We do sewer surveys for councils and contractors, and we want our own pipe inspection set: a tethered camera crawler, a cable reel and a handset. Plan on 240 sets a year. Aim for about €20,000 to build one and no more than €15,000 of tooling, because I can't get money for expensive moulds.

The crawler has to drive in pipes from 400 mm up to 2 m. The HD camera must sit on the pipe's axis anywhere from 400 to 700 mm and see the wall square-on all the way round, and we need a view behind the crawler as well. I need at least 180 m of reach, 20 m/min out and back, and a 1 in 5 slope with all that cable behind it. The crawler must be IP68. It goes down the manhole on a hook, so design for twice its weight. We also want to hoist it out on its cable, and if it dies in the pipe the reel must be able to bring it back. Nobody is digging up a road for it.

The reel stays in the dry. It runs on 230 V and may take 1000 W, since many crews use a small generator. Packed up, it has to fit a van bay 450 wide, 700 deep and 750 high. Keep the crawler under 30 kg and the reel under 60 kg, so two people can handle either one. The operator walks about with the handset, so no wire on that. The distance reading should be good to 1%.

**Design reasoning**

**What the pipe and the cable ask**

The worst haul is a 1 in 5 climb with 180 m of cable out. I assume a 26.2 kg crawler, 55 g/m of cable and a cable friction of 0.4. The crawler then needs 257 × 0.196 = 50 N and the cable 97 × (0.196 + 0.98 × 0.4) = 57 N, so 107 N in all. The tyres need a grip of 107/252 = 0.42. Hoisting the crawler takes 257 N.

The camera's height follows from the wheels. In a 400 mm pipe the axis lies 148 mm above the wheels' lowest point, and in a 700 mm pipe 326 mm. A fixed mast at 326 mm would hit the roof of the small pipe.

**Four wheels on a narrow, heavy tub**

The tyres are 200 mm across and the crawler is 304 mm wide. The tyre shoulders set the smallest pipe: 2 × √(150² + 84²) = 344 mm.

A motor in each wheel line would be simplest. But the motor with its gearhead is 118 mm long, and the tub's room is 94 mm wide. So two 150 W motors lie lengthwise, and each drives one side through a 2:1 bevel pair. Spur gears carry the drive forward. Both wheels of a side must turn the same way, so the number of idlers is odd. Five idlers would need 55 mm gears, which would cut into the floor, as it lies only 25 mm under the axles. Seven of 41.25 mm fit.

At 20 N m peak a tooth carries 20/0.0206 = 970 N. That bends it with 970/(8 × 1.25 × 0.37) = 262 MPa, so the gears are case-hardened 16MnCr5. Each side needs 107 × 0.1/2 = 5.4 N m against 11 N m rated.

The tub is brass. Its 0.75 litre of metal weighs about 6.4 kg, against 2.0 kg in aluminium, and the difference sits low and presses the tyres down. It is sand-cast, which needs only a pattern, and milled all over. The lid is milled from 6061.

**Bringing back a dead crawler**

The motors turn 300 times for one turn of the wheels, so 0.01 N m of drag in a motor returns as 3 N m at the wheels. Each side therefore has a clutch with three 4 mm pins on a 15 mm circle. At peak each pin carries 10/(3 × 0.0075) = 444 N. A 50 N solenoid closes both clutches against a 39 N spring, and without current the spring opens them.

The spring can't draw loaded pins. They slide in both hub and shaft, so at a friction of 0.1 each clutch holds with 2 × 3 × 444 × 0.1 = 266 N. The motors must go slack before the reel pulls.

**Raising and turning the camera**

A telescopic mast would need 178 mm of travel and a sliding seal in grit. Four stainless links of 255 mm keep the camera level with turning joints only. They swing from 0 to 75° and move the camera axis from 125 to 371 mm. About 3 kg on the links asks 3 × 9.81 × 0.255 = 7.5 N m plus their own weight. The worm drive gives 15 N m and slips at 20. With a lead angle of 4°, against 5.7° at a friction of 0.1, it should also hold the lift unpowered, which is to be tested on a shaking crawler. Two gas springs help it up; their rods do slide in the grit, but the motor can raise the camera without them.

The camera rolls endlessly through a slip ring and tilts 135° either way, so it sees the whole wall square-on and can look back at it at 45°. A small fixed camera on the lamp carrier looks straight behind. A 1.5 kg camera 10 mm off its roll axis asks 0.15 N m of the 0.8 available. Tilt has 0.5 N m. The rest is for seal drag, which must be measured.

**Power down 200 m of cable**

The crawler can use 312 W. Through the cable's 14 ohm, 48 V could deliver at most 48²/(4 × 14) = 41 W. At 190 V and with the cable warm (16.2 ohm), the load draws 2.3 A and 153 V arrives. The reel end is live, so it has recessed sockets, and the crawler has the pins.

The bare drum can pull 45/0.0585 = 769 N, so tail and plug must hold 780 N. Their weakest sections still have to be worked out for it, and the cable's grip in the plug pulled to it. The tail swivels from level for driving to upright for hoisting.

**A reel that winds, measures and stays on its feet**

A 400 W gearmotor drives the drum by a toothed belt. Hoisting on a full drum needs 257 × 0.1255 = 32 N m of its 40. A second belt turns a self-reversing screw, which moves the cable guide 7 mm per drum turn, one cable width. A sprung roller presses the cable onto a measuring wheel with an encoder.

A strong pull would tip the reel, by my estimate at 440 N with a full drum and 310 N with an empty one. That holds for a cable straight down, 314 mm in front of the feet. At 45° its lever is 424 mm and the reel tips at 326 and 230 N. The controller therefore limits the pull of a loose reel to 220 and 160 N, too little to lift the crawler or to hold it, so it may hang only from a reel that is tied down. With the reel tied down by its two rear eyes the limit is 415 N. With the cable at one end of the front roller, the nearer arm takes about 360 N of that: 360 × 316/1200 = 95 MPa. A slack strap would let so strong a pull tip the reel, so it may be released only while both straps are taut. That need is missed: a sprung eye with a switch has to be worked out for each strap, with the strap load at which it closes and its line to the reel board.

A welded or moulded housing would need fixtures or tools. Sawn 30 mm aluminium profile with bought corner connectors needs neither, and its slots hold the 6 mm side walls. Panels are laser-cut and bent. A clear polycarbonate pane guards the back.

**Made for 240 a year**

Most crawler pieces are milled or turned, with 6061 for housings and stainless for links, plug and tail. Shafts under seals are 420, hardened and ground there. The handset shells are printed in PA12, because two injection moulds would take most of the tooling budget. The tyres do need a simple two-part mould. Motors, bearings, seals, slip rings, camera module, supply and cable are bought.

**Keeping water out and getting back in**

Each axle has two lip seals, one facing the gas and one the water. Tub and camera are separate rooms, each with its own fill valve and pressure sensor.

The drive unit is built on the bench and lowered into the tub, where a dowel and a diamond pin in its foot place it, and screwed from below. Axles, wheels and tail follow, then the lid with the lift drive, the links and the camera. The leads from the lid lie in loops, so it lifts 100 mm before anything is unplugged. The camera comes off with one ring. On the reel, the drum and level wind go into the left side before the right side closes it. With no power, a crank in the drum shaft winds the cable once the brake is released. A crawler hanging from a full drum would throw the crank back with 32 N m, so the crank's kit has a backstop: a plate with a one-way clutch bearing for 60 N m, in which the crank's shaft turns only to wind. Two M6 screws, 80 mm apart, hold the plate on the right wall and take 32/0.08 = 400 N each. It goes on before the brake is released and comes off after the brake has closed. Nothing limits the crank's pull, and on an empty drum 230 × 0.0585 = 13.5 N m already tip a loose reel, so it must be tied down with both straps taut before anyone cranks.

**Check against the brief**

- Pipes from 400 mm: met, 344 mm is the geometric limit. Lighting at 2 m: to be tested.
- Camera on the axis from 400 to 700 mm: met, 125 to 371 mm against 148 to 326.
- View all round and behind: met. In the smallest pipes the lift must be raised a little before the rear camera sees over the lid. Whether an HD picture comes through the whole cable is to be tested.
- Reach of 180 m: met, about 198 m with five turns kept on the drum.
- 20 m/min: met. The wheels give 31, or 26 on their shoulders in a small pipe, and the drum at its slowest, on the bare core, 23.7.
- 1 in 5 slope: the torque is there. Grip on slime is to be tested.
- Hook load: missed. Twice the estimated weight is 514 N. It would bend a straight 8 mm bar with 514 × 68/4/50 = 175 MPa, but the bail's nose is bent to a radius of 10 mm, which raises its inner edge to about 1.44 × 175 = 252 MPa, over the 205 MPa at which 304 yields. The bail needs thicker bar or stronger steel. Each M6 pivot screw bends with 257 × 6.5/10.7 = 156 MPa. Tightening adds to that, so the screws' strength class has to be worked out for both.
- Hoisting: missed until the straps are proved. A loose reel's 220 N can't lift 257 N, so the reel must be tied down, which lets a full drum pull up to 45/0.1255 = 359 N. Whether the 102 N above the crawler's weight cover the friction is to be tested.
- Dead recovery: missed until the straps are proved, as it works only with the reel tied down. The cable's bend from the pipe up into the manhole raises 107 N to 107 × e^(0.4 × π/2) = 201 N, plus gear drag, against 160 N from a loose reel and 415 N from one that is tied down. Clutch release is to be tested.
- IP68 and 1% distance: to be tested. For IP68 the buyer must first name the depth and the time under water.
- 230 V, 1000 W: 17.5 A at 48 V is 840 W, or about 930 W from the mains at 90% efficiency. Peaks come close to the limit and are to be tested.
- Van bay: met, about 400 × 602 × 650 mm with the arms folded and handset and plug stowed.
- Mass: the nominal total is 70.4 kg, but I estimate 26 kg for the crawler and 53 kg for reel and handset. Both are inside the limits, to be weighed.
- Wireless handset: met, it runs on its own cell and radio.
- Cost: not costed. The profile frame, printed shells and machined housings serve it. Before release all parts must be priced against the €20,000, and the tub's pattern and the tyres' mould quoted against the €15,000.

**Open points**

The model that follows doesn't have these yet, and all three hold up its release:

- proof of the straps before a strong pull
- the crank's kit with its backstop, for which it has only the socket and the threads
- a bail that carries twice the crawler's weight, and the strength class of its pivot screws

design.py (build123d, millimetres) builds the pieces and their assembly, and ends with product, the parts list, where each made piece names the folder of its shop programs. Part 1 of 6:

FILE: design.py
"""Sewer inspection system: a four-wheel crawler with lift and two-axis camera, its cable reel, and the handset.

The crawler looks toward -y, its left is +x, and its pieces are sized from the middle of its wheelbase on the floor.
Pieces on a cross shaft have their z along it, from the crawler's middle. The reel's pieces are sized from the middle
of its front edge on the floor."""

import math
from functools import cache

from build123d import *


X, Y, Z = Vector(1, 0, 0), Vector(0, 1, 0), Vector(0, 0, 1)
CUT = Mode.SUBTRACT
SIDES = (1, -1)

# ---- fits ----
SLIP = 0.04  # off a shaft that slides in, or runs in a bush
PRESS = 0.03  # onto a pin that is pressed in
SEAT = 0.01  # onto a shaft under a ball bearing, k6
CORD, GROOVE_W, GROOVE_H = 1.5, 2, 1.15  # O-ring cord and its groove, 23% squeeze
MOUTH = 1  # lead-in of a bore that an O-ring enters
LIP_GRIP = 0.12  # how far a shaft spreads a seal's lip, as a share of the seal's section
CLEAR = {2: 2.4, 2.5: 2.9, 3: 3.4, 4: 4.5, 5: 5.5, 6: 6.6, 8: 9, 10: 11}  # clearance holes, ISO 273
CAP_HEAD = {2: 3.8, 2.5: 4.5, 3: 5.5, 4: 7, 5: 8.5, 6: 10}  # ISO 4762
BUTTON_HEAD = {3: 5.7, 4: 7.6, 5: 9.5, 6: 10.5, 10: 17.5}  # ISO 7380
HEX_KEY = {2: 1.3, 2.5: 1.5, 3: 2, 4: 2.5, 5: 3, 6: 4, 10: 6}
CLINCH = {3: (4.2, 6.3), 4: (5.4, 7.9)}  # self-clinching nuts: hole and body
BEARINGS = {"688": (8, 16, 5), "6900": (10, 22, 6), "6901": (12, 24, 6), "6902": (15, 28, 7), "6805": (25, 37, 7)}

# ---- crawler body ----
WHEEL_R, WHEELBASE = 100, 330
AXLE_Y = WHEELBASE / 2
TUB_X, TUB_FRONT, TUB_REAR, TUB_BOTTOM, TUB_TOP, CORNER = 58, -199, 197, 70, 131, 5
RECESS_X, RECESS_Y = 30, -195
ROOM_X, ROOM_Y, ROOM_R, FLOOR_Z = 47, 190, 5.5, 75
RIB_X, RIB_Y = 14, 183  # a rib in the rear wall keeps the tail's screw holes blind
SEAL_LAND = 2.2  # from the room's wall to the middle of the lid's O-ring
LEDGE_Z, DECK_X, DECK_REAR, DECK_Z, DECK_BEVEL, ROOF = 139, 44, 193, 173, 2, 6
NOTCH_Y, SPINE_X, SPINE_Y, SPINE_Z, SPINE_BEVEL = (-95, 3), 28, (-68, 158), 198, 6
LID_SCREW_X, LID_SCREW_PITCH, LID_SCREW_SINK = 54, 62, 3.2
GLAND_X, GLAND_Y, GLAND_Z, GLAND_BLOCK = -24, -175, 194, (28, 38, 34)
CLIP_Y, CLIP_H, CLIP_LEG = (-102, -70), 26, 8
VALVE_Y = 176
SONDE_Y, SONDE_L, SONDE_D = 93, 54, 18  # a plastic pod on the deck's right wall, outside the metal hull

# ---- wheel drive ----
GEAR_M, GEAR_TEETH, IDLERS, GEAR_FACE, BACKLASH = 1.25, 33, 7, (38, 46), 0.12
PLATE_X, PLATE_T, PLATE_H = 33.5, 4, 46
BEVEL_M, BEVEL_TEETH, BEVEL_FACE, BEVEL_HUB = 1.5, (15, 30), 8, 26
MOTOR_X, MOTOR_D, CLUTCH_L, GEARHEAD_L, MOTOR_L, MOTOR_PCD, MOTOR_PILOT = 17, 32, 30, 50, 68, 26, 20
BULKHEAD_Y, UPSTAND_Y, TRAY_END, TRAY_Z, UPSTAND_Z, BULKHEAD_Z = (118, 128), (-139, -129), -34, 83, 122, 125
PLATE_SCREW_Z = 17
BEARER_Y, BEARER_FOOT, BEARER_R, BEARER_SCREW_X, BEARER_FLOOR_Y = (151, 157), 10, 6, 9, 148  # the pinions' outer bearings
BEARER_TOP, BEARER_RIB = 121, (11, 14)  # the rib keeps the floor screw's hole blind
AXLE_D, AXLE_SEAT, AXLE_X, AXLE_BEARINGS, AXLE_SEALS, AXLE_KEYS = 15, 14, (23, 119.1), (49, 68), (76.5, 83.5), (36, 105)  # the inner seal faces the gas, the outer the water
KEY_W, KEY_L = 5, 18  # DIN 6885 A
BOARD_Y, BOARD_SIZE, BOARD_HOLES, STANDOFF_H = -82, (64, 92), (56, 82), 20
BOARD_SOCKETS = {"supply": (15, 39), "data": (1, 40), "clutch": (-14, 40), "lift": (27, 22), "sonde": (27, -18), "sensor": (-27, 22), "carrier": (-27, -14), "drivers": (0, -40)}
CONVERTER_SIZE, CONVERTER_HOLES = (58, 61, 13), (48, 51)
DRIVER_SIZE, DRIVER_X, DRIVER_HOLES = (19, 38, 30), 10.5, 30

# ---- pin clutches: z runs back from the bulkhead's front face ----
CLUTCH_STROKE, CLUTCH_PCD, CLUTCH_PIN, CLUTCH_PINS, CLUTCH_BITE = 3, 15, (4, 14), 3, 2.2
CASE_X, CASE_WALL, CASE_BEAMS, CASE_SCREW_Z, CASE_DOWEL_X = 33, 5, (16.5, 24), 20, 18  # heights from the shafts
DOG_HUB_D, DOG_HUB_Z, DOG_SCREW_Z, RING_D, RING_Z, SHAFT_HEAD_D, SHAFT_HEAD_Z = (19, 22), (-26.6, -23, -16), -21, 28, (-16, -11), 23, (-8, -0.4)
RING_SPRING_D, RING_WIRE, RING_SPRING_Z, RING_FREE = 5, 0.5, (-14, -2), 17  # 4 N, which drops the pins in as their holes come round
YOKE_SIZE, YOKE_Z, SHIFT_D, COLLAR_D, COLLAR_Z = (63, 32), (-19.3, -16.3), 5, 8, (28, 30)
RETURN_D, RETURN_WIRE, RETURN_FREE = 7.4, 1, 27  # 39 N with the clutches closed, 26 N with them open
SOLENOID_D, SOLENOID_L, SOLENOID_HOLES, SOLENOID_FLANGE, ARMATURE = 40, 19, (33, 33), (41, 2), (30, 3)

# ---- wheels ----
CARRIER_D, CARRIER_FLANGE, CARRIER_PCD, CARRIER_T, CARRIER_END = 36, 56, 47, 5, 91
EXTENDER_D, EXTENDER_X, EXTENDER_SEAT, EXTENDER_WASHER = 48, (66, 129.5), 92, 119
RIM_D, RIM_LIP, RIM_X, RIM_WEB, RIM_PCD, RIM_HOLES, RIM_WINDOW = 138, 142, (116, 151), (128, 136), 34, 6, (24, 84)
LUGS, LUG_H, LUG_TOP, LUG_FOOT, TREAD_END, SHOULDER_R, TYRE_X = 30, 6, 4.5, 13, 127, 84, (116, 152)

# ---- lift ----
LINK_L, LINK_T, LIFT_ANGLE, LIFT_RANGE = 255, 6, 63.5, (0, 75)
SHAFT_Y, SHAFT_Z, FOOT_Y, FOOT_Z, STRUT_Y = -27, 169, -49, 146, -77
DRIVE_LINK_X, GUIDE_LINK_X, STRUT_X, STRUT_ARM = 57.5, 64, 50.5, 215
PIVOT_BLOCK_X, PIVOT_BLOCK_Y, PIVOT_BLOCK_H, PIVOT_SCREWS_Y = (34.5, 44.5), (-92, -42), 14, (-87, -63)
LIFT_BORE, LIFT_FLANGE, LIFT_PCD, LIFT_BEARING, LIFT_NOSE, LIFT_SQUARE = 34, 48, 41, 38, 54, 11
WORM_M, WORM_D, WORM_TEETH, WORM_L, WHEEL_W = 1.25, 17.5, 32, 26, 12
WORM_ANGLE = math.degrees(math.asin(WORM_M / WORM_D))
WORM_LEAD = math.pi * WORM_M / math.cos(math.radians(WORM_ANGLE))
WORM_Z = SHAFT_Z - (WORM_D + WORM_M * WORM_TEETH) / 2 - 0.05
BRACKET_Y, BRACKET_LUGS, BRACKET_SCREWS, LIFT_MOTOR_EARS = (-54, 15.5), (-44, 7), (25, (-46, -4)), 19.5
STRUT_L, STRUT_STROKE, STRUT_TUBE, STRUT_ROD, STRUT_BODY, STRUT_EYE = 235, 80, 12, 5, 112, 5.9


def on_link(y, z, length):
    """The y and z of a point so far along a link that stands on y, z."""
    return y - length * math.cos(math.radians(LIFT_ANGLE)), z + length * math.sin(math.radians(LIFT_ANGLE))


DRIVE_TOP, GUIDE_TOP, STRUT_TOP = on_link(SHAFT_Y, SHAFT_Z, LINK_L), on_link(FOOT_Y, FOOT_Z, LINK_L), on_link(SHAFT_Y, SHAFT_Z, STRUT_ARM)

# ---- lamp carrier ----
MAST_X, MAST_FRONT, MAST_REAR, CAMERA_Z = 38, -177, -124, 353
LAMP_Z, LAMP_SIZE, LOWER_LAMP_REAR, LENS_PITCH, LENS_D, BEZEL_T = (421, 303), (92, 34), -152, 28, 21, 7
LAMP_BOARD, LAMP_POCKET, LAMP_SCREWS = (78, 22), 5, (28, 15.2)
MAST_ROOM_X, MAST_ROOM_Z, MAST_ROOM_Y = 24.5, (328, 426), -160
COVER_X, COVER_Z, COVER_T, COVER_SCREWS, POD_Y, POD_Z = 35.5, (322, 433), 4, (32, (331, 400, 424)), -100, (345, 392)
REAR_CAMERA_Z, LEAD_IN, PILOT_LAMP = 364, (14, 335), (-151, 338)
TERMINALS_Z = 392
BOSS_X, BOSS_D = 44.5, 12  # under the guide links' pins
SOCKET_D, SOCKET_T = 62, 4  # the camera socket's flange, let in flush
SOCKET_SPIGOT, SOCKET_PCD, SOCKET_SEAL = 24, 53, 30

# ---- camera: z runs forward from the carrier's face ----
ROLL_ANGLE, TILT_ANGLE, TILT_RANGE, TILT_Z = 40, 56, 135, 131
FORK_D, FORK_BORE, FORK_Z, CHEEK_X, CHEEK_W, CHEEK_T = 82, 70, (33.5, 69.5), (33, 39), 24, 7
FINS, FIN_PITCH, FIN_START, FIN_DEPTH = 6, 3.2, 42, 0.7
FORK_MOUTH, FORK_STEP = 71.2, 39  # the cap's O-ring passes the screw holes without touching
TILT_STOP_D, TILT_STOP_H = 24.4, 4  # a boss between the cheeks, which the bezel meets at each end of its range
SLIP_RING_Z, DOG_R, MAGNET_R, CLUTCH_HUB, CLUTCH_BORE, PINION_W = 62, 6, 16.5, 6, 7, 4.5
CHEEK_SCREWS_Z, WIRE_HOLE = (36.5, 78, 114), (4.5, 57)
CAP_NECK, CAP_FACE, ROLL_BEARINGS, SPINDLE_END, ROLL_GEAR_Z = 33, 48, (29, 41), 63.8, (56.5, 60.5)
FINE_M, PINION_TEETH, ROLL_TEETH, TILT_TEETH, FINE_BACKLASH = 0.5, 22, 80, 44, 0.06
ROLL_CENTRES, TILT_CENTRES = FINE_M * (PINION_TEETH + ROLL_TEETH) / 2, FINE_M * (PINION_TEETH + TILT_TEETH) / 2
MICRO_D, MICRO_L, ROLL_MOTOR_Z, TILT_MOTOR_X, TILT_GEAR_X = 12, 24, 55.5, 15.5, (17, 21)
RING_BOARD_R, RING_BOARD_ARC, RING_BOARD_HOLES = (17.5, 33.5), 250, (28, (-18, 198))
HEAD_D, HEAD_FLAT, HEAD_REAR, HEAD_ROUND, HEAD_SHOULDER, HEAD_RIM, HEAD_THREAD = 68, 32.5, -32, 21, 36, 48.5, 61
HEAD_POCKET, HEAD_FLOOR, HEAD_LEDGE, HEAD_POSTS = (44, 38), -24.5, 38, 22.3
BEZEL_D, BEZEL_FACE, WINDOW_D, WINDOW_T, PUPIL_D, SLOT_R, SLOT_W, SLOT_ARC = 64, 53, 59, 2.5, 29, 22, 5, 62
LED_BOARD_R, WINDOW_SEAL, BEZEL_THREAD = (15.5, 25.4), 54, (36.2, 46.7)

# ---- tail and bail ----
TAIL_Y, TAIL_Z, TAIL_CHEEKS, TAIL_R, TAIL_PLATE, TAIL_FOOT = 229, 122, (15.5, 38), 21, 10, 92
TAIL_SCREWS, TAIL_WIRE_X, TAIL_PIN_D, TAIL_PIN_END, TAIL_STOP_R = (8, (99, 122)), 29, 14, 24, 14.5
TAIL_LEAD_IN = (0.4, 30)  # width and angle of the mouths that the trunnions' O-rings enter
BAIL_Y, BAIL_Z, BAIL_D, BAIL_X, BAIL_LEG, BAIL_R = 25, 184, 8, 34, (11, 162), 10
BAIL_NOSE = 15  # a shallow V, which ends before the plug that stands upright on the tail

# ---- reel ----
REEL_W, REEL_D, REEL_H, BAR, SLOT, SLOT_DEPTH, LIP = 390, 580, 520, 30, 6.2, 9, 2.2
REEL_ORIGIN, REEL_TURN = (-476, -178), 27.5
FOOT_W, FOOT_T, EYE_X, EYE_PLATE, EYE_SCREWS = 28, 2, 108, (60, 20, 4), 44  # rubber pads, and eyes to tie the reel down by
PANE_X, PANE_Z, PANE_T, PANE_SCREWS_Z = 188, (26, 510), 4, (80, 260, 440)  # a clear guard closes the back
KNEE_Z, LEAN = 195, math.degrees(math.atan(0.5))
POST_X, INNER_X, TOP_Z = (REEL_W - BAR) / 2, REEL_W / 2 - BAR, REEL_H - BAR / 2
WALL_T, WALL_IN, SHEET_T = 6, 8, 2  # the side walls and the floor stand WALL_IN deep in the slots
WALL_X, FLOOR_TOP = POST_X - WALL_T / 2, (BAR + WALL_T) / 2
BROW_Y, BROW_R, CAP_T, MID_BAR_Z = 149, 22, 3, 183
POST_SCREW_Z, SLOPE_SCREWS, PANEL_SCREWS_X, PANEL_SCREW_IN = 172, (26, 296), (-136, 0, 136), 13
HEAD_WAY, WALL_PAD = 8.5, 16  # the frame screws' heads pass the lips and bear on the slot's floor; under each, a pad on the wall's edge meets the opposite floor
CONSOLE_S, CONSOLE_H, CONSOLE_DEPTH, CONSOLE_SCREWS, CONTROLS_X = 287, 84, 54, ((-155, 0, 155), 37.5), (-119, -39, 39, 119)
TOP_SCREWS_Y, MODEM_X, MODEM_Y, MODEM_SIZE = (270, 500), -59, 222, (138, 45, 130)
RAIL_SCREWS_Y, TOP_WINDOW_X, TOP_WINDOW_Y, TOP_WINDOW_LAP = (215, 385), (35, 152), (400, 541), 8
DRUM_Y, DRUM_Z, FLANGE_D, FLANGE_T, CORE_D, CORE_T, DRUM_X, DRUM_SHAFT = 370, 235, 370, 4, 110, 4, (-106, 97), 20
TETHER_D, TURNS, COIL_D, TIE_R = 7, 29, 258, 48
DRIVE_PITCH, DRIVE_PULLEYS, DRIVE_BELT, DRIVE_BELT_W, DRIVE_BELT_X = 8, (64, 22), 1000, 20, 127.5  # HTD 8M; 380 N with the crawler hanging on a full drum, 550 N at peak torque
WIND_PITCH, WIND_PULLEYS, WIND_BELT, WIND_BELT_W, WIND_BELT_X = 5, (24, 48), 640, 9, -135.5  # HTD 5M
HTD = {5: (0.57, 0.6, 1.55, 1.4), 8: (0.69, 0.9, 2.57, 1.5)}  # by pitch: pitch line over the teeth, depth and radius of a groove's arc, the belt's back
DRUM_MOTOR_L, DRUM_MOTOR_SHAFT = 240, 14
ANCHOR_AT, ANCHOR_BOX, ANCHOR_WALL, ANCHOR_END, ANCHOR_AXIS = (63.5, -46), (50, 74, 16), 7, 12, 8.5  # the tether's end, outside the left flange
ANCHOR_SLOT, ANCHOR_SCREWS, ANCHOR_CONE, ANCHOR_GLAND_Y = (-12, 28), 26, (12, 16), 50
ANCHOR_SEAL = (10.5, 11.3, 8)  # its bore, its own diameter and its length
DRUM_MOTOR_Z, DRUM_MOTOR_X, SCREW_Z, SCREW_LEAD = 68, 100, 186, 14
CRANK_HEX, CRANK_DEPTH, BACKSTOP_SCREWS = 10, 12, 80  # a socket for a hand crank in the drum shaft's right end, and the threads for its backstop
TRAVERSE_LEFT, TRAVERSE_SCREWS = 14, 30  # how far the screw's left bearing stands in from the wall, and its screws


def pitch_radius(pitch, teeth):
    return teeth * pitch / (2 * math.pi)


def belt_centres(pitch, length, teeth):
    """The distance between two pulleys that a belt of this pitch length runs on."""
    r1, r2 = (pitch_radius(pitch, n) for n in teeth)
    free = length - math.pi * (r1 + r2)
    return (free + math.sqrt(free**2 - 8 * (r1 - r2) ** 2)) / 4


DRUM_MOTOR_Y = DRUM_Y - round(math.sqrt(belt_centres(DRIVE_PITCH, DRIVE_BELT, DRIVE_PULLEYS) ** 2 - (DRUM_Z - DRUM_MOTOR_Z) ** 2), 1)
SCREW_Y = DRUM_Y - round(math.sqrt(belt_centres(WIND_PITCH, WIND_BELT, WIND_PULLEYS) ** 2 - (DRUM_Z - SCREW_Z) ** 2), 1)
ROD_D, UPPER_ROD, LOWER_ROD = 12, (134, 381), (100, 218)
CARRIAGE_X, CARRIAGE_W, SLIDER_SIZE, SLIDER_Z = -74, 46, (84, 44, 30), 364
GUIDE_D, GUIDE_X, GUIDE_Y, GUIDE_Z, LIP_T = 24, 15.6, 42, (280, 347), 12
METER_D, METER_Y, METER_Z, METER_SEAT, PINCH_D, PINCH_W = 48, 100, 283, 42, 23, 17
ENCODER_L, ENCODER_GLAND = 34, 19
METER_AXLE, METER_BEARING_X, ENCODER_DEPTH, ENCODER_SCREWS, ENCODER_SCREW_Z = 8, 16, 20, 46, 4  # the wheel has two bearings of its own, and the encoder rides on its axle
PINCH_Z = METER_Z + (METER_D + PINCH_D) / 2 + TETHER_D - 0.6  # the arm is drawn on its lower stop; the tether lifts it by 0.6
PINCH_PIVOT, PINCH_LIFT, PINCH_ARM = (148, 331.5), 5, (27, 12)
PINCH_SPRING_Y, PINCH_SEAT_Z, PINCH_SPRING_D, PINCH_WIRE, PINCH_FREE = 121, 332, 12, 2, 40  # 125 N, which is 70 N on the tether
ARM_X, ARM_T, ARM_W, ARM_L, BUFFER_D, BUFFER_H, ARM_FOLD = 152, 8, 30, 394, 15, 16, 76
FRICTION_D = 28  # collars, washers and spacers; they hold the arms at any angle
BUFFER_REACH = Vector(LOWER_ROD[0] - (BAR + BUFFER_D) / 2, MID_BAR_Z + BAR / 2 + BUFFER_H - LOWER_ROD[1])
ARM_ANGLE = math.degrees(math.atan2(BUFFER_REACH.Y, BUFFER_REACH.X) + math.asin(ARM_W / 2 / BUFFER_REACH.length))
ROLLER_D, ROLLER_FLANGE, ROLLER_L, SIDE_ROLLER, BLOCK_T, BLOCK_TOP, BLOCK_PITCH = 40, 58, 290, (40, 55), 12, 20, 14
PLUG_AT, PLUG_LEAN, PLUG_D, PLUG_L = (-11, -398), 18, 35, 112
PLUG_FLATS, PLUG_FLATS_L = 34, 19
PLUG_KEY_R, PLUG_SEAL_Z, PLUG_SHOULDER, PLUG_THREAD, CONTACT_PCD = 12, 13, 16, (6.5, 14), 8  # the key enters before the thread, and that before the pins
DRIP_X, DRIP_Y, DRIP_H, DRIP_FOOT, DRIP_SCREWS_Y = 84, (132, 548), 52, 16, (152, 528)  # the cover between the wet tether and the electrics
DRIP_HOLE, DRIP_ENTRIES, DRAIN_X, DRAINS_Y = 30, ((-1, 215), (-1, 312), (1, 180)), 109, (200, 290, 380, 470)
SUPPLY_AT, SUPPLY_SIZE, REEL_BOARD_Y, INLET_AT = (-20, 423), (115, 240, 41), 180, (505, 75)
DRUM_DRIVER_AT, CONTACTOR_AT, CHOPPER_AT = (-22, 256), (55, 256), (60, 420)
REEL_BOARD, REEL_BOARD_HOLES, EARTH_AT = (100, 70), (90, 60), (-45, 294.5)
WALL_EARTHS = [(480 - 18 * k, 110) for k in range(5)]  # a stud for each core: inlet, supply, floor, control box, panel
BOX_EARTH_X, LOOM_Y, LOOM_CLIPS_Z = -135, (190, 256), (150, 300)
REEL_SOCKETS = {"supply": (30, 28), "driver": (5, 28), "line": (-22, 28), "panel": (-43, 12), "stop": (-43, -12), "contactor": (-22, -28), "encoder": (43, 0)}

# ---- handset: x across, y up, z out of its face ----
HANDSET_AT, HANDSET_T, HANDSET_SPLIT, HANDSET_WALL, HANDSET_BOARD_Z = (45, 295), 32, -22, 2.5, -14
HANDSET_HALF = [(55, 0, 10), (76, 38, 16), (98, 51, 10), (101, 98, 12), (60, 105, 14), (44, 124, 12)]
STICKS, PADS, DIALS, LEDS, HANDSET_SCREWS = (71, 77), (42, 29), (32, 107), ((-30, -10, 10, 30), 81), ((12, 12), (54, 56), (14, 110))
OVERLAY_RIM, OVERLAY_DEPTH = 3, 0.4  # the recess in its face
POWER_AT, POWER_CUT, POWER_PADS, ANTENNA_AT = (44, 84), (13.7, 8.5), (44, 68), (0, 94)


# ==== modelling words ====


def at(point, way=Z, x=None):
    """A place whose z points along way."""
    return Location(Plane(Vector(point), x_dir=x, z_dir=way))


def across(side, y, z, x=0):
    """A place on a cross shaft, with its z pointing out to that side and its y up."""
    return at((side * x, y, z), X * side, Y * side)


def lifted(z):
    return Pos(0, 0, z)


def spot(place, *point):
    return (place * Pos(*point or (0, 0, 0))).position


def pointing(place, way=Z):
    return spot(place, *way) - spot(place)


def ring_of(diameter, count, z=0, start=0):
    turns = [math.radians(start + k * 360 / count) for k in range(count)]
    return [(diameter / 2 * math.cos(t), diameter / 2 * math.sin(t), z) for t in turns]


def grid_of(size, z=0, centre=(0, 0)):
    return [(centre[0] + i * size[0] / 2, centre[1] + j * size[1] / 2, z) for i in SIDES for j in SIDES]


def outline(corners):
    """A face through (u, v) corners; a third number rounds the corner, a negative one chamfers it."""
    with BuildSketch() as sketch:
        Polygon(*[c[:2] for c in corners], align=None)
        for u, v, *size in corners:
            if size and size[0]:
                corner = sketch.vertices().sort_by_distance((u, v, 0))[0]
                fillet(corner, size[0]) if size[0] > 0 else chamfer(corner, -size[0])
    return sketch.face()


def both_sides(half):
    return [*half, *[(-c[0], *c[1:]) for c in half[::-1]]]


def oblong(u, v, r=0):
    return outline([(u[0], v[0], r), (u[1], v[0], r), (u[1], v[1], r), (u[0], v[1], r)])


def stadium(length, width):
    with BuildSketch() as sketch:
        SlotOverall(length, width)
    return sketch.face()


def prism(face, span, axis="z", mode=Mode.ADD):
    """Extrudes a face over span; its u and v are y and z along x, x and z along y, x and y along z."""
    plane, way = {"x": (Plane.YZ.offset(span[0]), X), "y": (Plane.XZ.offset(-span[0]), Y), "z": (Plane.XY.offset(span[0]), Z)}[axis]
    return extrude(plane * face, span[1] - span[0], way, mode=mode)


def block(x, y, z, r=0, mode=Mode.ADD):
    return prism(oblong(x, y, r), z, mode=mode)


def plus_minus(half, centre=0):
    return centre - half, centre + half


def turned(*corners, mode=Mode.ADD):
    """Revolves (radius, z) corners about z."""
    return revolve(Plane.XZ * outline(corners), Axis.Z, mode=mode)


def sleeve(bore, outside, z0, z1, edge=0):
    return turned((bore / 2, z0), (outside / 2, z0, -edge), (outside / 2, z1, -edge), (bore / 2, z1))


def rods(d, points, way, length, mode=Mode.ADD):
    with Locations(*[at(p, way) for p in points]):
        Cylinder(d / 2, length, align=(Align.CENTER, Align.CENTER, Align.MIN), mode=mode)


def holes(d, points, way, depth):
    rods(d, points, way, depth, CUT)


def screw_holes(size, points, way, depth, bore=None, sunk=False):
    """Clearance holes, with a counterbore (diameter, depth) or the countersink of ISO 10642."""
    holes(CLEAR[size], points, way, depth)
    if bore:
        holes(bore[0], points, way, bore[1])
    if sunk:
        with Locations(*[at(p, way) for p in points]):
            Cone(1.12 * size, size / 2, 0.62 * size, align=(Align.CENTER, Align.CENTER, Align.MIN), mode=CUT)


def lead_in(d, point, way, size=MOUTH, angle=45):
    with Locations(at(point, way)):
        Cone(d / 2 + size, d / 2, size / math.tan(math.radians(angle)), align=(Align.CENTER, Align.CENTER, Align.MIN), mode=CUT)


def shaft_groove(d, z):
    """The corners of an O-ring's groove, centred at z, in a shaft of diameter d."""
    return [(d / 2, z - GROOVE_W / 2), (d / 2 - GROOVE_H, z - GROOVE_W / 2), (d / 2 - GROOVE_H, z + GROOVE_W / 2), (d / 2, z + GROOVE_W / 2)]


def face_groove(face, span, axis="z"):
    """Cuts an O-ring's groove along the edge of a face."""
    edge = face.outer_wire()
    prism(Face(edge.offset_2d(GROOVE_W / 2), [edge.offset_2d(-GROOVE_W / 2)]), span, axis, CUT)


def disc(d, u=0, v=0):
    return Face(Wire.make_circle(d / 2)).moved(Pos(u, v))


def key_seat(d, z, width=KEY_W, length=KEY_L, depth=3):
    prism(stadium(length, width).moved(Location((0, z), 90)), (d / 2 - depth, d / 2 + 1), "x", CUT)


def keyway(d, span, width=KEY_W, depth=2.3):
    block((0, d / 2 + depth), plus_minus(width / 2), span, mode=CUT)


def flank(module, teeth, backlash, steps):
    """Radius and half angle of a 20 degree involute tooth, from its foot to its tip."""
    pitch, alpha = module * teeth / 2, math.radians(20)
    base, foot = pitch * math.cos(alpha), max(pitch * math.cos(alpha), pitch - 1.25 * module)
    half = (math.pi * module / 2 - backlash) / (2 * pitch) + math.tan(alpha) - alpha
    radii = [foot + (pitch + module - foot) * k / steps for k in range(steps + 1)]
    return [(r, half - math.tan(math.acos(base / r)) + math.acos(base / r)) for r in radii]


def gear_face(module, teeth, backlash):
    """A spur gear's outline, with a tooth on +x."""
    side, root, edges = flank(module, teeth, backlash, 2), module * (teeth / 2 - 1.25), []
    for k in range(teeth):
        point = lambda r, a: Vector(r, 0).rotate(Axis.Z, math.degrees(a) + k * 360 / teeth)
        gap = 2 * math.pi / teeth - side[0][1]
        edges += [Edge.make_three_point_arc(*[point(r, s * a) for r, a in side]) for s in SIDES]
        edges.append(Edge.make_three_point_arc(*[point(side[2][0], s * side[2][1]) for s in (-1, 0, 1)]))
        edges.append(Edge.make_three_point_arc(*[point(root, a) for a in (side[0][1], math.pi / teeth, gap)]))
        if side[0][0] > root + 1e-6:
            edges += [Edge.make_line(point(root, a), point(side[0][0], a)) for a in (side[0][1], gap)]
    return Face(Wire(edges))


def hex_socket(size, top, depth):
    with BuildSketch() as sketch:
        RegularPolygon(size / 2, 6, major_radius=False)
    prism(sketch.face(), (top - depth, top), mode=CUT)


def hexagon(flats, span):
    with BuildSketch() as sketch:
        RegularPolygon(flats / 2, 6, major_radius=False)
    prism(sketch.face(), span)


def spanner_flats(size, span):
    """Cuts six flats on a round piece; a corner lies on y."""
    with BuildSketch() as sketch:
        Circle(size)
        RegularPolygon(size / 2, 6, major_radius=False, rotation=30, mode=CUT)
    prism(sketch.face(), span, mode=CUT)


# ==== standard parts ====


@cache
def make_cap_screw(d, length):
    with BuildPart() as screw:
        turned((0, -length), (d / 2, -length, -0.12 * d), (d / 2, 0), (CAP_HEAD[d] / 2, 0), (CAP_HEAD[d] / 2, d, -0.1 * d), (0, d))
        hex_socket({2: 1.5, 2.5: 2, 3: 2.5}.get(d, d - 1), d, 0.55 * d)
    return screw.part


@cache
def make_button_screw(d, length):
    r = BUTTON_HEAD[d] / 2
    with BuildPart() as screw:
        turned((0, -length), (d / 2, -length, -0.12 * d), (d / 2, 0), (r, 0), (r, 0.1 * d), (0.8 * r, 0.35 * d), (0.45 * r, 0.55 * d), (0, 0.55 * d))
        hex_socket(HEX_KEY[d], 0.55 * d, 0.35 * d)
    return screw.part


@cache
def make_flat_screw(d, length):
    with BuildPart() as screw:
        turned((0, -length), (d / 2, -length, -0.1 * d), (d / 2, -0.62 * d), (1.12 * d, 0), (0, 0))
        hex_socket(HEX_KEY[d], 0, 0.4 * d)
    return screw.part


@cache
def make_set_screw(d, length):
    with BuildPart() as screw:
        turned((0, -length), (d / 2, -length, -0.12 * d), (d / 2, 0), (0, 0))
        hex_socket(d / 2, 0, 0.4 * length)
    return screw.part


@cache
def make_shoulder_screw(d, length):
    """ISO 7379."""
    thread, reach, head, high = {6: (5, 9.5, 10, 4.5), 8: (6, 11, 13, 5.5)}[d]
    with BuildPart() as screw:
        turned((0, -reach), (thread / 2, -reach, -0.6), (thread / 2, 0), (d / 2, 0), (d / 2, length), (head / 2, length), (head / 2, length + high, -0.5), (0, length + high))
        hex_socket(d / 2, length + high, 2.4)
    return screw.part


@cache
def make_threaded_rod(d, length):
    with BuildPart() as rod:
        sleeve(0, d, -length, 0, 0.1 * d)
    return rod.part


@cache
def make_dowel(d, length):
    with BuildPart() as dowel:
        sleeve(0, d, 0, length, 0.1 * d)
    return dowel.part


@cache
def make_diamond_pin(d, length, head):
    """Its head is relieved, so that it locates along x only."""
    with BuildPart() as pin:
        sleeve(0, d, 0, length, 0.1 * d)
        for s in SIDES:
            prism(outline(both_sides([(0.75 * d, 0), (0.75 * d, s * d)]) + [(0, s * 0.4 * d)]), (0, head), mode=CUT)
    return pin.part


@cache
def make_nut(d):
    flats, high = {6: (10, 5.2), 8: (13, 6.8), 10: (16, 8.4)}[d]
    with BuildPart() as nut:
        hexagon(flats, (0, high))
        holes(d, [(0, 0, 0)], Z, high)
    return nut.part


@cache
def make_ring(bore, outside, length, edge=0):
    """A washer, bush, spacer or pane."""
    with BuildPart() as ring:
        sleeve(bore, outside, 0, length, edge)
    return ring.part


@cache
def make_bearing_ring(name, inner):
    bore, outside, width = BEARINGS[name]
    split = (bore + 0.32 * (outside - bore)) / 2
    with BuildPart() as ring:
        if inner:
            turned((bore / 2, 0, -0.3), (split, 0), (split, width), (bore / 2, width, -0.3))
        else:
            sleeve(2 * split + 0.5, outside, 0, width, 0.3)
    return ring.part


@cache
def make_shaft_seal(d, outside, width):
    """DIN 3760 A; the air side lies on z = 0, and it holds pressure from above."""
    case = [(0.93, 0), (1, 0.1), (1, 0.9), (0.93, 1), (0.76, 1), (0.72, 0.95), (0.72, 0.28)]
    lip = [(0.4, 0.28), (0.35, 0.42), (0.45, 0.56), (0.45, 0.88), (0.3, 0.95), (0, 0.75), (0, 0.68), (0.25, 0.28), (0.28, 0)]
    with BuildPart() as seal:
        turned(*[(d / 2 + a * (outside - d) / 2, b * width) for a, b in case + lip])
    return seal.part


@cache
def make_twin_seal(d, outside, width):
    """Two lips back to back, at their free size: one keeps the gas in, the other the water out."""
    half = [(0.28, 0.44), (-LIP_GRIP, 0.2), (-LIP_GRIP, 0.14), (0.3, 0.03), (0.45, 0.08), (0.45, 0.4), (0.72, 0.4), (0.72, 0.05), (0.76, 0), (0.93, 0), (1, 0.1)]
    with BuildPart() as seal:
        turned(*[(d / 2 + a * (outside - d) / 2, b * width) for a, b in half + [(a, 1 - b) for a, b in half[::-1]]])
    return seal.part


@cache
def make_o_ring(bore):
    with BuildPart() as ring:
        Torus((bore + CORD) / 2, CORD / 2)
    return ring.part


def cord_along(face):
    """An O-ring as it lies in a groove that isn't round."""
    edge = face.outer_wire()
    with BuildPart() as ring:
        sweep(Plane(edge @ 0, z_dir=edge % 0) * disc(CORD), edge)
    return ring.part


@cache
def make_key(width, length):
    with BuildPart() as key:
        prism(stadium(length, width), (0, width))
    return key.part


@cache
def make_circlip(groove, thick, wide, gap):
    """DIN 471 or 6799, seated; its gap is at -y."""
    with BuildPart() as clip:
        sleeve(groove, groove + 2 * wide, 0, thick)
        block(plus_minus(gap / 2), (-groove - wide, 0), (0, thick), mode=CUT)
    return clip.part


@cache
def make_standoff(d, length, stud):
    with BuildPart() as post:
        hexagon({2: 3.5, 3: 5.5}[d], (0, length))
        rods(d, [(0, 0, 0)], -Z, stud)
        holes(d, [(0, 0, length)], -Z, min(6, length - 0.5))
    return post.part


@cache
def make_cable_gland():
    with BuildPart() as gland:
        turned((0, -6), (5, -6), (5, 0), (6, 0), (6, 13), (4.5, 17), (0, 17))
        hexagon(13, (0, 3))
        hexagon(13, (5, 12))
        holes(6.2, [(0, 0, -6)], Z, 23)
    return gland.part


@cache
def make_fill_valve():
    with BuildPart() as valve:
        turned((0, -5), (2.5, -5), (2.5, 0), (4, 0), (4, 3), (3, 3), (3, 5), (4, 5), (4, 12, -1), (0, 12))
    return valve.part


@cache
def make_contact_insert(d, length, pins):
    """The insert of a round connector: shallow recesses for the contacts in its face, at z = 0."""
    with BuildPart() as insert:
        sleeve(0, d - 0.05, -length, 0, 0.4)
        holes(1.6, ring_of(d / 2, pins), -Z, 0.5)
    return insert.part


# ==== crawler body ====

BODY_PLAN = both_sides([(RECESS_X, RECESS_Y, 3.2), (RECESS_X, TUB_FRONT), (TUB_X, TUB_FRONT, -CORNER), (TUB_X, TUB_REAR, -CORNER)])
LID_SCREWS = [(s * LID_SCREW_X, k * LID_SCREW_PITCH) for s in SIDES for k in range(-3, 4)]
FLOOR_SCREWS = [(s * MOTOR_X, sum(y) / 2) for y in (BULKHEAD_Y, UPSTAND_Y) for s in SIDES] + [(0, BEARER_FLOOR_Y)]
FLOOR_DOWELS = [(0, sum(y) / 2) for y in (BULKHEAD_Y, UPSTAND_Y)]
WHEELS = [across(s, y, WHEEL_R) for s in SIDES for y in (AXLE_Y, -AXLE_Y)]  # left rear, left front, right rear, right front
LIFT_SIDES = [across(s, SHAFT_Y, SHAFT_Z) for s in SIDES]
SEAT_SCREWS = [(s * TAIL_SCREWS[0], z) for s in SIDES for z in TAIL_SCREWS[1]]
WORM_SCREWS = [(s * BRACKET_SCREWS[0], y) for s in SIDES for y in BRACKET_SCREWS[1]]
PIVOT_SCREWS = [(s * sum(PIVOT_BLOCK_X) / 2, y) for s in SIDES for y in PIVOT_SCREWS_Y]
GLAND_SCREWS = [(GLAND_X, GLAND_Y + s * 7.2) for s in SIDES]
CLIP_SCREWS = [(0, CLIP_Y[0] + CLIP_LEG / 2), (0, CLIP_Y[1] - CLIP_LEG / 2)]
SONDE = across(-1, SONDE_Y, LEDGE_Z + SONDE_D / 2, DECK_X)


def lid_seal_line():
    return oblong(plus_minus(ROOM_X + SEAL_LAND), plus_minus(ROOM_Y + SEAL_LAND), ROOM_R + SEAL_LAND)


@cache
def make_tub():
    with BuildPart() as tub:
        prism(outline(BODY_PLAN), (TUB_BOTTOM, TUB_TOP))
        prism(outline(both_sides([(ROOM_X, -ROOM_Y, ROOM_R), (ROOM_X, ROOM_Y, ROOM_R), (RIB_X, ROOM_Y, ROOM_R), (RIB_X, RIB_Y, 1)])), (FLOOR_Z, TUB_TOP), mode=CUT)
        face_groove(lid_seal_line(), (TUB_TOP - GROOVE_H, TUB_TOP))
        holes(3, [(*p, TUB_TOP) for p in LID_SCREWS], -Z, 9.5)
        for wheel in WHEELS:  # the step holds the inner bearing
            holes(CARRIER_D, [spot(wheel, 0, 0, TUB_X)], -pointing(wheel), TUB_X - AXLE_BEARINGS[0])
            lead_in(CARRIER_D, spot(wheel, 0, 0, TUB_X), -pointing(wheel))
            holes(24, [spot(wheel, 0, 0, TUB_X)], -pointing(wheel), TUB_X - ROOM_X)
            holes(3, [spot(wheel, *p) for p in ring_of(CARRIER_PCD, 4, TUB_X, 45)], -pointing(wheel), 9)
        screw_holes(5, [(*p, TUB_BOTTOM) for p in FLOOR_SCREWS], Z, FLOOR_Z - TUB_BOTTOM, sunk=True)
        holes(4.02, [(*p, FLOOR_Z) for p in FLOOR_DOWELS], -Z, 3.5)
        holes(5, [(x, TUB_REAR, z) for x, z in SEAT_SCREWS], -Y, 10.5)
        holes(6.5, [(TAIL_WIRE_X, TUB_REAR, TAIL_Z)], -Y, TUB_REAR - ROOM_Y)
    return tub.part


@cache
def make_lid_seal():
    return cord_along(lid_seal_line())


@cache
def make_lid():
    room_x, roof_z = DECK_X - ROOF, DECK_Z - ROOF
    with BuildPart() as lid:
        block(plus_minus(DECK_X), (RECESS_Y, DECK_REAR), (LEDGE_Z, DECK_Z), -CORNER)
        chamfer(lid.edges().group_by(Axis.Z)[-1], DECK_BEVEL)
        for s in SIDES:  # notches for the lift
            block(sorted((s * SPINE_X, s * (TUB_X + 10))), NOTCH_Y, (LEDGE_Z, DECK_Z), 5.5, CUT)
        prism(outline(BODY_PLAN), (TUB_TOP, LEDGE_Z))
        prism(outline(both_sides([(SPINE_X, DECK_Z), (SPINE_X, SPINE_Z, -SPINE_BEVEL)])), SPINE_Y, "y")
        block(plus_minus(room_x), (-188, -106), (TUB_TOP, roof_z), 8.5, CUT)  # the leads' service loops
        block(plus_minus(room_x), (6, 187), (TUB_TOP, roof_z), 8.5, CUT)  # lift motor
        block(plus_minus(20), (-120, 20), (TUB_TOP, 158), 0, CUT)  # cable way
        block(plus_minus(20), (-62, 16), (TUB_TOP, WORM_ROOF), 8.5, CUT)  # worm wheel
        screw_holes(3, [(*p, LEDGE_Z) for p in LID_SCREWS], -Z, LEDGE_Z - TUB_TOP, (6.1, LID_SCREW_SINK))
        for side in LIFT_SIDES:
            holes(LIFT_BORE, [spot(side, 0, 0, SPINE_X)], -pointing(side), SPINE_X - 20)
            lead_in(LIFT_BORE, spot(side, 0, 0, SPINE_X), -pointing(side), 0.8)
            holes(3, [spot(side, *p) for p in ring_of(LIFT_PCD, 4, SPINE_X, 45)], -pointing(side), 6.5)
        for s in SIDES:
            holes(6, [(s * SPINE_X, BAIL_Y, BAIL_Z)], -X * s, 14.5)
        holes(4, [(*p, TUB_TOP) for p in WORM_SCREWS], Z, 10)
        holes(4, [(*p, LEDGE_Z) for p in PIVOT_SCREWS], -Z, 6.4)
        holes(7, [(GLAND_X, GLAND_Y, DECK_Z)], -Z, ROOF)
        screw_holes(3, [(*p, DECK_Z) for p in GLAND_SCREWS], -Z, ROOF)
        holes(3, [(*p, DECK_Z) for p in CLIP_SCREWS], -Z, 11)
        holes(10.2, [spot(SONDE)], X, ROOF)
        holes(5, [(0, VALVE_Y, DECK_Z)], -Z, ROOF)
    return lid.part


@cache
def make_gland_block():
    (w, l, h), bore_z = GLAND_BLOCK, GLAND_Z - DECK_Z
    with BuildPart() as gland:
        prism(outline(both_sides([(w / 2, 0), (w / 2, h, -6)])), plus_minus(l / 2, 1), "y")
        holes(10, [(0, l / 2 + 1, bore_z)], -Y, 11)
        holes(7, [(0, l / 2 + 1, bore_z)], -Y, l / 2 + 5)
        holes(7.2, [(0, 0, 0)], Z, bore_z)
        holes(3, [(0, y - GLAND_Y, 0) for x, y in GLAND_SCREWS], Z, 9)
        face_groove(disc(20 + CORD), (0, GROOVE_H))
    return gland.part


@cache
def make_lead_clip():
    with BuildPart() as clip:
        block((-22, 14), CLIP_Y, (CLIP_H - 4, CLIP_H), 2)
        for x, y in CLIP_SCREWS:
            block(plus_minus(10), plus_minus(CLIP_LEG / 2, y), (0, CLIP_H - 4))
        screw_holes(3, [(*p, CLIP_H) for p in CLIP_SCREWS], -Z, CLIP_H, (6.1, 3.2))
    return clip.part


@cache
def make_sonde():
    """A potted coil; its leads leave through the M10 stem, and the lid's ledge keeps it from turning."""
    r = SONDE_D / 2
    with BuildPart() as sonde:
        prism(outline(both_sides([(r, 0), (r, SONDE_D, r - 1)])), plus_minus(SONDE_L / 2), "x")
        rods(10, [(0, 0, 0)], -Z, 17)
        face_groove(disc(12 + CORD), (0, GROOVE_H))
    return sonde.part


# ==== wheel drive ====

IDLER_Y = [AXLE_Y - k * GEAR_M * GEAR_TEETH for k in range(1, IDLERS + 1)]
PLATE_SCREWS = [(sum(y) / 2, WHEEL_R + s * PLATE_SCREW_Z) for y in (BULKHEAD_Y, UPSTAND_Y) for s in SIDES]
DRIVES = [at((s * MOTOR_X, BULKHEAD_Y[0], WHEEL_R), Y, X * s) for s in SIDES]
PINIONS = [at((s * MOTOR_X, AXLE_Y, WHEEL_R), -Y, -X * s) for s in SIDES]
DRIVERS = [at((s * DRIVER_X, UPSTAND_Y[0], WHEEL_R), -Y, X) for s in SIDES]
PINION_HUB, PINION_SCREW_Z = (16, 35.9), 28.5
BEARER_SCREWS = [(s * BEARER_SCREW_X, BEARER_Y[1], FLOOR_Z + BEARER_FOOT / 2) for s in SIDES]
CLUTCHES = at((0, BULKHEAD_Y[0], WHEEL_R), Y, X)  # between both drives; its y points down
BULKHEAD_T, BEARER_SINK = BULKHEAD_Y[1] - BULKHEAD_Y[0], 4.2
SOLENOID = at((0, BEARER_Y[1], WHEEL_R), Y, X)
CASE_SCREWS = [(s * BEARER_SCREW_X, BULKHEAD_Y[0], WHEEL_R + CASE_SCREW_Z) for s in SIDES]
CASE_DOWELS = [(s * CASE_DOWEL_X, BULKHEAD_Y[0], WHEEL_R + CASE_SCREW_Z) for s in SIDES]
CASE_HOLES = CASE_SCREWS + [(x, BULKHEAD_Y[0], z) for x, _, z in BEARER_SCREWS]


@cache
def make_gear_plate():
    with BuildPart() as plate:
        prism(oblong(plus_minus(AXLE_Y + 17), plus_minus(PLATE_H / 2), 16), (0, PLATE_T))
        holes(25, [(s * AXLE_Y, 0, 0) for s in SIDES], Z, PLATE_T)
        holes(10, [(y, 0, 0) for y in IDLER_Y], Z, PLATE_T)
        screw_holes(4, [(y, z - WHEEL_R, PLATE_T) for y, z in PLATE_SCREWS], -Z, PLATE_T, sunk=True)
    return plate.part


def floor_screw_holes(y):
    """An O-ring round each screw keeps the water out; grease holds it in its recess while the unit is lowered."""
    for d, depth in ((5, 10), (8.7, GROOVE_H)):
        holes(d, [(*p, FLOOR_Z) for p in FLOOR_SCREWS if p[1] == y], Z, depth)


def bulkhead_holes(span):
    """For the gear plates' screws, the floor's screws and the dowel."""
    middle = sum(span) / 2
    for s in SIDES:
        holes(4, [(s * PLATE_X, y, z) for y, z in PLATE_SCREWS if y == middle], -X * s, 11)
    floor_screw_holes(middle)
    holes(3.98, [(0, middle, FLOOR_Z)], Z, 6)


@cache
def make_motor_bulkhead():
    with BuildPart() as bulkhead:
        block(plus_minus(PLATE_X), BULKHEAD_Y, (FLOOR_Z, BULKHEAD_Z))
        holes(10, [spot(drive) for drive in DRIVES], Y, BULKHEAD_T)
        holes(SHIFT_D + 0.02, [spot(CLUTCHES)], Y, BULKHEAD_T)
        lead_in(SHIFT_D + 0.02, spot(CLUTCHES, 0, 0, BULKHEAD_T), -Y, 0.3)
        screw_holes(4, CASE_HOLES, Y, BULKHEAD_T)
        holes(2.98, CASE_DOWELS, Y, BULKHEAD_T)
        bulkhead_holes(BULKHEAD_Y)
    return bulkhead.part


@cache
def make_pinion_bearer():
    """Carries the nose of both pinion shafts, so that each pinion runs between two bearings, and the clutches' rod and solenoid."""
    half, thick, foot, (rib_w, rib_h) = MOTOR_X + BEARER_R, BEARER_Y[1] - BEARER_Y[0], FLOOR_Z + BEARER_FOOT, BEARER_RIB
    with BuildPart() as bearer:
        prism(outline(both_sides([(half, FLOOR_Z), (half, foot), (rib_w / 2 + 4.2, foot, 4.5), (rib_w / 2, FLOOR_Z + rib_h)])), (BULKHEAD_Y[1], BEARER_Y[0]), "y")
        prism(outline(both_sides([(half, FLOOR_Z), (half, BEARER_TOP, 4)])), BEARER_Y, "y")
        holes(8, [(s * MOTOR_X, BEARER_Y[0], WHEEL_R) for s in SIDES], Y, thick)
        holes(SHIFT_D + 0.02, [spot(SOLENOID)], -Y, thick)
        holes(3, [spot(SOLENOID, *p) for p in grid_of(SOLENOID_HOLES)], -Y, thick + 3)
        screw_holes(4, BEARER_SCREWS, -Y, BEARER_Y[1] - BULKHEAD_Y[1], (7.5, BEARER_SINK))
        floor_screw_holes(BEARER_FLOOR_Y)
    return bearer.part


@cache
def make_board_tray():
    with BuildPart() as tray:
        block(plus_minus(PLATE_X), UPSTAND_Y, (FLOOR_Z, UPSTAND_Z))
        block(plus_minus(PLATE_X), (UPSTAND_Y[1], TRAY_END), (FLOOR_Z, TRAY_Z))
        holes(3, grid_of(BOARD_HOLES, TRAY_Z, (0, BOARD_Y)) + grid_of(CONVERTER_HOLES, TRAY_Z, (0, BOARD_Y)), -Z, TRAY_Z - FLOOR_Z)
        holes(3, [spot(d, 0, s * DRIVER_HOLES / 2, 0) for d in DRIVERS for s in SIDES], Y, UPSTAND_Y[1] - UPSTAND_Y[0])
        bulkhead_holes(UPSTAND_Y)
    return tray.part


@cache
def make_idler_gear(teeth=True):
    with BuildPart() as gear:
        prism(gear_face(GEAR_M, GEAR_TEETH, BACKLASH) if teeth else disc(GEAR_M * (GEAR_TEETH + 2)), GEAR_FACE)
        sleeve(0, 20, GEAR_FACE[0] - 0.4, GEAR_FACE[0])
        turned((0, 37), (7, 37), (7, 44, -0.3), (9.5, 44), (9.5, 47), (0, 47), mode=CUT)
    return gear.part


@cache
def make_idler_pin():
    seat, journal = 5 + PRESS / 2, 6 - SLIP / 2
    with BuildPart() as pin:
        turned((0, PLATE_X + 0.2), (seat, PLATE_X + 0.2, -0.4), (seat, PLATE_X + PLATE_T), (journal, PLATE_X + PLATE_T), (journal, 44.2), (8.5, 44.2), (8.5, 45.8, -0.3), (0, 45.8))
    return pin.part

@cache
def make_axle_gear(teeth=True):
    with BuildPart() as gear:
        prism(gear_face(GEAR_M, GEAR_TEETH, BACKLASH) if teeth else disc(GEAR_M * (GEAR_TEETH + 2)), GEAR_FACE)
        turned((0, GEAR_FACE[0]), (7.4, GEAR_FACE[0]), (7, GEAR_FACE[0] + 0.4), (7, GEAR_FACE[1] - 0.2), (7.2, GEAR_FACE[1]), (0, GEAR_FACE[1]), mode=CUT)
        if teeth:
            keyway(AXLE_SEAT, GEAR_FACE)
    return gear.part


def bevel_teeth(teeth, mate):
    """Adds the teeth of a straight bevel gear whose apex is the origin, and gives back its root line: toe and heel."""
    cone = math.atan2(teeth, mate)
    reach, virtual = BEVEL_M * math.hypot(teeth, mate) / 2, teeth / math.cos(cone)
    toe = 1 - BEVEL_FACE / reach
    point = lambda h, t: Vector(reach * math.sin(cone) + h * math.cos(cone), t, reach * math.cos(cone) - h * math.sin(cone))
    side = [(r * math.cos(a) - BEVEL_M * virtual / 2, r * math.sin(a)) for r, a in flank(BEVEL_M, virtual, 0.16, 5)]
    side.insert(0, (-1.7 * BEVEL_M, side[0][1] * 0.9))
    section = [point(h, t) for h, t in side] + [point(h, -t) for h, t in side[::-1]]
    tooth = Solid.make_loft([Wire.make_polygon([p * f for p in section]) for f in (toe + 0.005, 0.995)], ruled=True)
    with PolarLocations(0, teeth):
        add(tooth)
    root = point(-1.3 * BEVEL_M, 0)
    return (root.X * toe, root.Z * toe), (root.X, root.Z)


@cache
def make_bevel_wheel():
    face, back = BEVEL_HUB - MOTOR_X, GEAR_FACE[0] - MOTOR_X
    with BuildPart() as wheel:
        toe, heel = bevel_teeth(*BEVEL_TEETH[::-1])
        turned((7, face), (toe[0] - 1, face), toe, heel, (heel[0] - 1.2, heel[1] + 2.4), (12, heel[1] + 2.4), (12, back), (7, back))
        keyway(AXLE_SEAT, (0, back))
    return wheel.part


@cache
def make_bevel_pinion():
    with BuildPart() as pinion:
        toe, heel = bevel_teeth(*BEVEL_TEETH)
        turned((4, toe[1] + 0.6), (toe[0] - 1.2, toe[1] + 0.6), toe, heel, (PINION_HUB[0] / 2, heel[1] + 0.8), (PINION_HUB[0] / 2, PINION_HUB[1]), (4, PINION_HUB[1]))
        block((-3, 3), (3.02, 4.2), (toe[1] + 0.6, PINION_HUB[1]))  # the flat of its D bore carries the torque
        holes(4, [(0, 0, PINION_SCREW_Z)], Y, 10)
    return pinion.part


@cache
def make_axle_spacer():
    """Its flange keeps it, with the gear that is bonded to it, in the gear plate until the axle comes."""
    bore, flange = (AXLE_SEAT + 0.1) / 2, PLATE_X - 0.5
    with BuildPart() as spacer:
        turned((bore, BEVEL_HUB), (14, BEVEL_HUB, -0.4), (14, flange, -0.4), (12, flange), (12, GEAR_FACE[0], -0.4), (bore, GEAR_FACE[0]))
        keyway(AXLE_SEAT, (BEVEL_HUB, GEAR_FACE[0]))
    return spacer.part


@cache
def make_clutch_case():
    """Holds both gearheads in front of the bulkhead; its beams keep the yoke from turning."""
    front, (inner, outer) = BULKHEAD_Y[0] - CLUTCH_L, CASE_BEAMS
    with BuildPart() as case:
        block(plus_minus(CASE_X), (front, BULKHEAD_Y[0]), plus_minus(outer, WHEEL_R))
        block(plus_minus(CASE_X), (front + CASE_WALL, BULKHEAD_Y[0]), plus_minus(inner, WHEEL_R), mode=CUT)
        for drive in DRIVES:
            holes(MOTOR_PILOT, [spot(drive, 0, 0, -CLUTCH_L)], Y, CASE_WALL)
            screw_holes(3, [spot(drive, *p) for p in ring_of(MOTOR_PCD, 4, -CLUTCH_L, 45)], Y, CASE_WALL)
        holes(4, CASE_HOLES, -Y, 14)
        holes(3.02, CASE_DOWELS, -Y, 5)
    return case.part


def d_bore(d, flat):
    return disc(d + 0.02) & oblong((-d, d), (-d, d / 2 - flat + 0.02))


@cache
def make_clutch_hub(bored=True):
    """Sits on the gearhead's shaft. It has two holes for each pin, so the pins drop in within a sixth of a turn."""
    (neck, head), (z0, z1, face) = DOG_HUB_D, DOG_HUB_Z
    with BuildPart() as hub:
        turned((0, z0), (neck / 2, z0, -0.4), (neck / 2, z1), (head / 2, z1, -0.4), (head / 2, face, -0.4), (0, face))
        if bored:
            prism(d_bore(8, 1), (z0, face), mode=CUT)
            holes(CLUTCH_PIN[0] + 0.4, ring_of(CLUTCH_PCD, 2 * CLUTCH_PINS, face), -Z, CLUTCH_BITE + 0.5)
            holes(3, [(0, 0, DOG_SCREW_Z)], Y, head / 2)
    return hub.part


@cache
def make_clutch_ring():
    with BuildPart() as ring:
        sleeve(0, RING_D, *RING_Z, 0.4)
        holes(RING_SPRING_D + 0.5, [(0, 0, RING_SPRING_Z[0])], Z, RING_Z[1] - RING_SPRING_Z[0])
        holes(CLUTCH_PIN[0] - 0.02, ring_of(CLUTCH_PCD, CLUTCH_PINS, RING_Z[0], 90), Z, RING_Z[1] - RING_Z[0])
    return ring.part


@cache
def make_clutch_shaft():
    """The ring's pins slide in its head; its flat drives the bevel pinion."""
    (z0, z1), seat, journal, step, nose = SHAFT_HEAD_Z, 4 - SLIP / 2, 3 - SLIP / 2, 30, BEARER_Y[1] - BULKHEAD_Y[0] - 0.5
    with BuildPart() as shaft:
        turned((0, z0), (SHAFT_HEAD_D / 2, z0, -0.4), (SHAFT_HEAD_D / 2, z1, -0.4), (seat, z1), (seat, step, -0.4), (journal, step), (journal, nose, -0.4), (0, nose))
        block((-5, 5), (3, 5), (BULKHEAD_T + 1, step), mode=CUT)
        holes(RING_SPRING_D + 0.5, [(0, 0, z0)], Z, RING_SPRING_Z[1] - z0)
        holes(CLUTCH_PIN[0] + 0.1, ring_of(CLUTCH_PCD, CLUTCH_PINS, z0, 90), Z, z1 - z0)
    return shaft.part


@cache
def make_clutch_yoke():
    """Draws both rings back. With the clutches closed it stands clear of them."""
    thick = YOKE_Z[1] - YOKE_Z[0]
    with BuildPart() as yoke:
        block(plus_minus(YOKE_SIZE[0] / 2), plus_minus(YOKE_SIZE[1] / 2), YOKE_Z, 6)
        holes(DOG_HUB_D[1] + 1.5, [(s * MOTOR_X, 0, YOKE_Z[0]) for s in SIDES], Z, thick)
        screw_holes(3, [(0, 0, YOKE_Z[0])], Z, thick)
    return yoke.part


@cache
def make_shift_rod():
    r, (z0, z1), tail = (SHIFT_D - SLIP) / 2, COLLAR_Z, BEARER_Y[1] - BULKHEAD_Y[0] - CLUTCH_STROKE
    with BuildPart() as rod:
        turned((0, YOKE_Z[1]), (r, YOKE_Z[1]), (r, z0), (COLLAR_D / 2, z0), (COLLAR_D / 2, z1, -0.3), (r, z1), (r, tail, -0.4), (0, tail))
        holes(3, [(0, 0, YOKE_Z[1])], Z, 8)
    return rod.part


def coil_spring(outer, wire, length):
    with BuildPart() as spring:
        sleeve(outer - 2 * wire, outer, 0, length)
    return spring.part
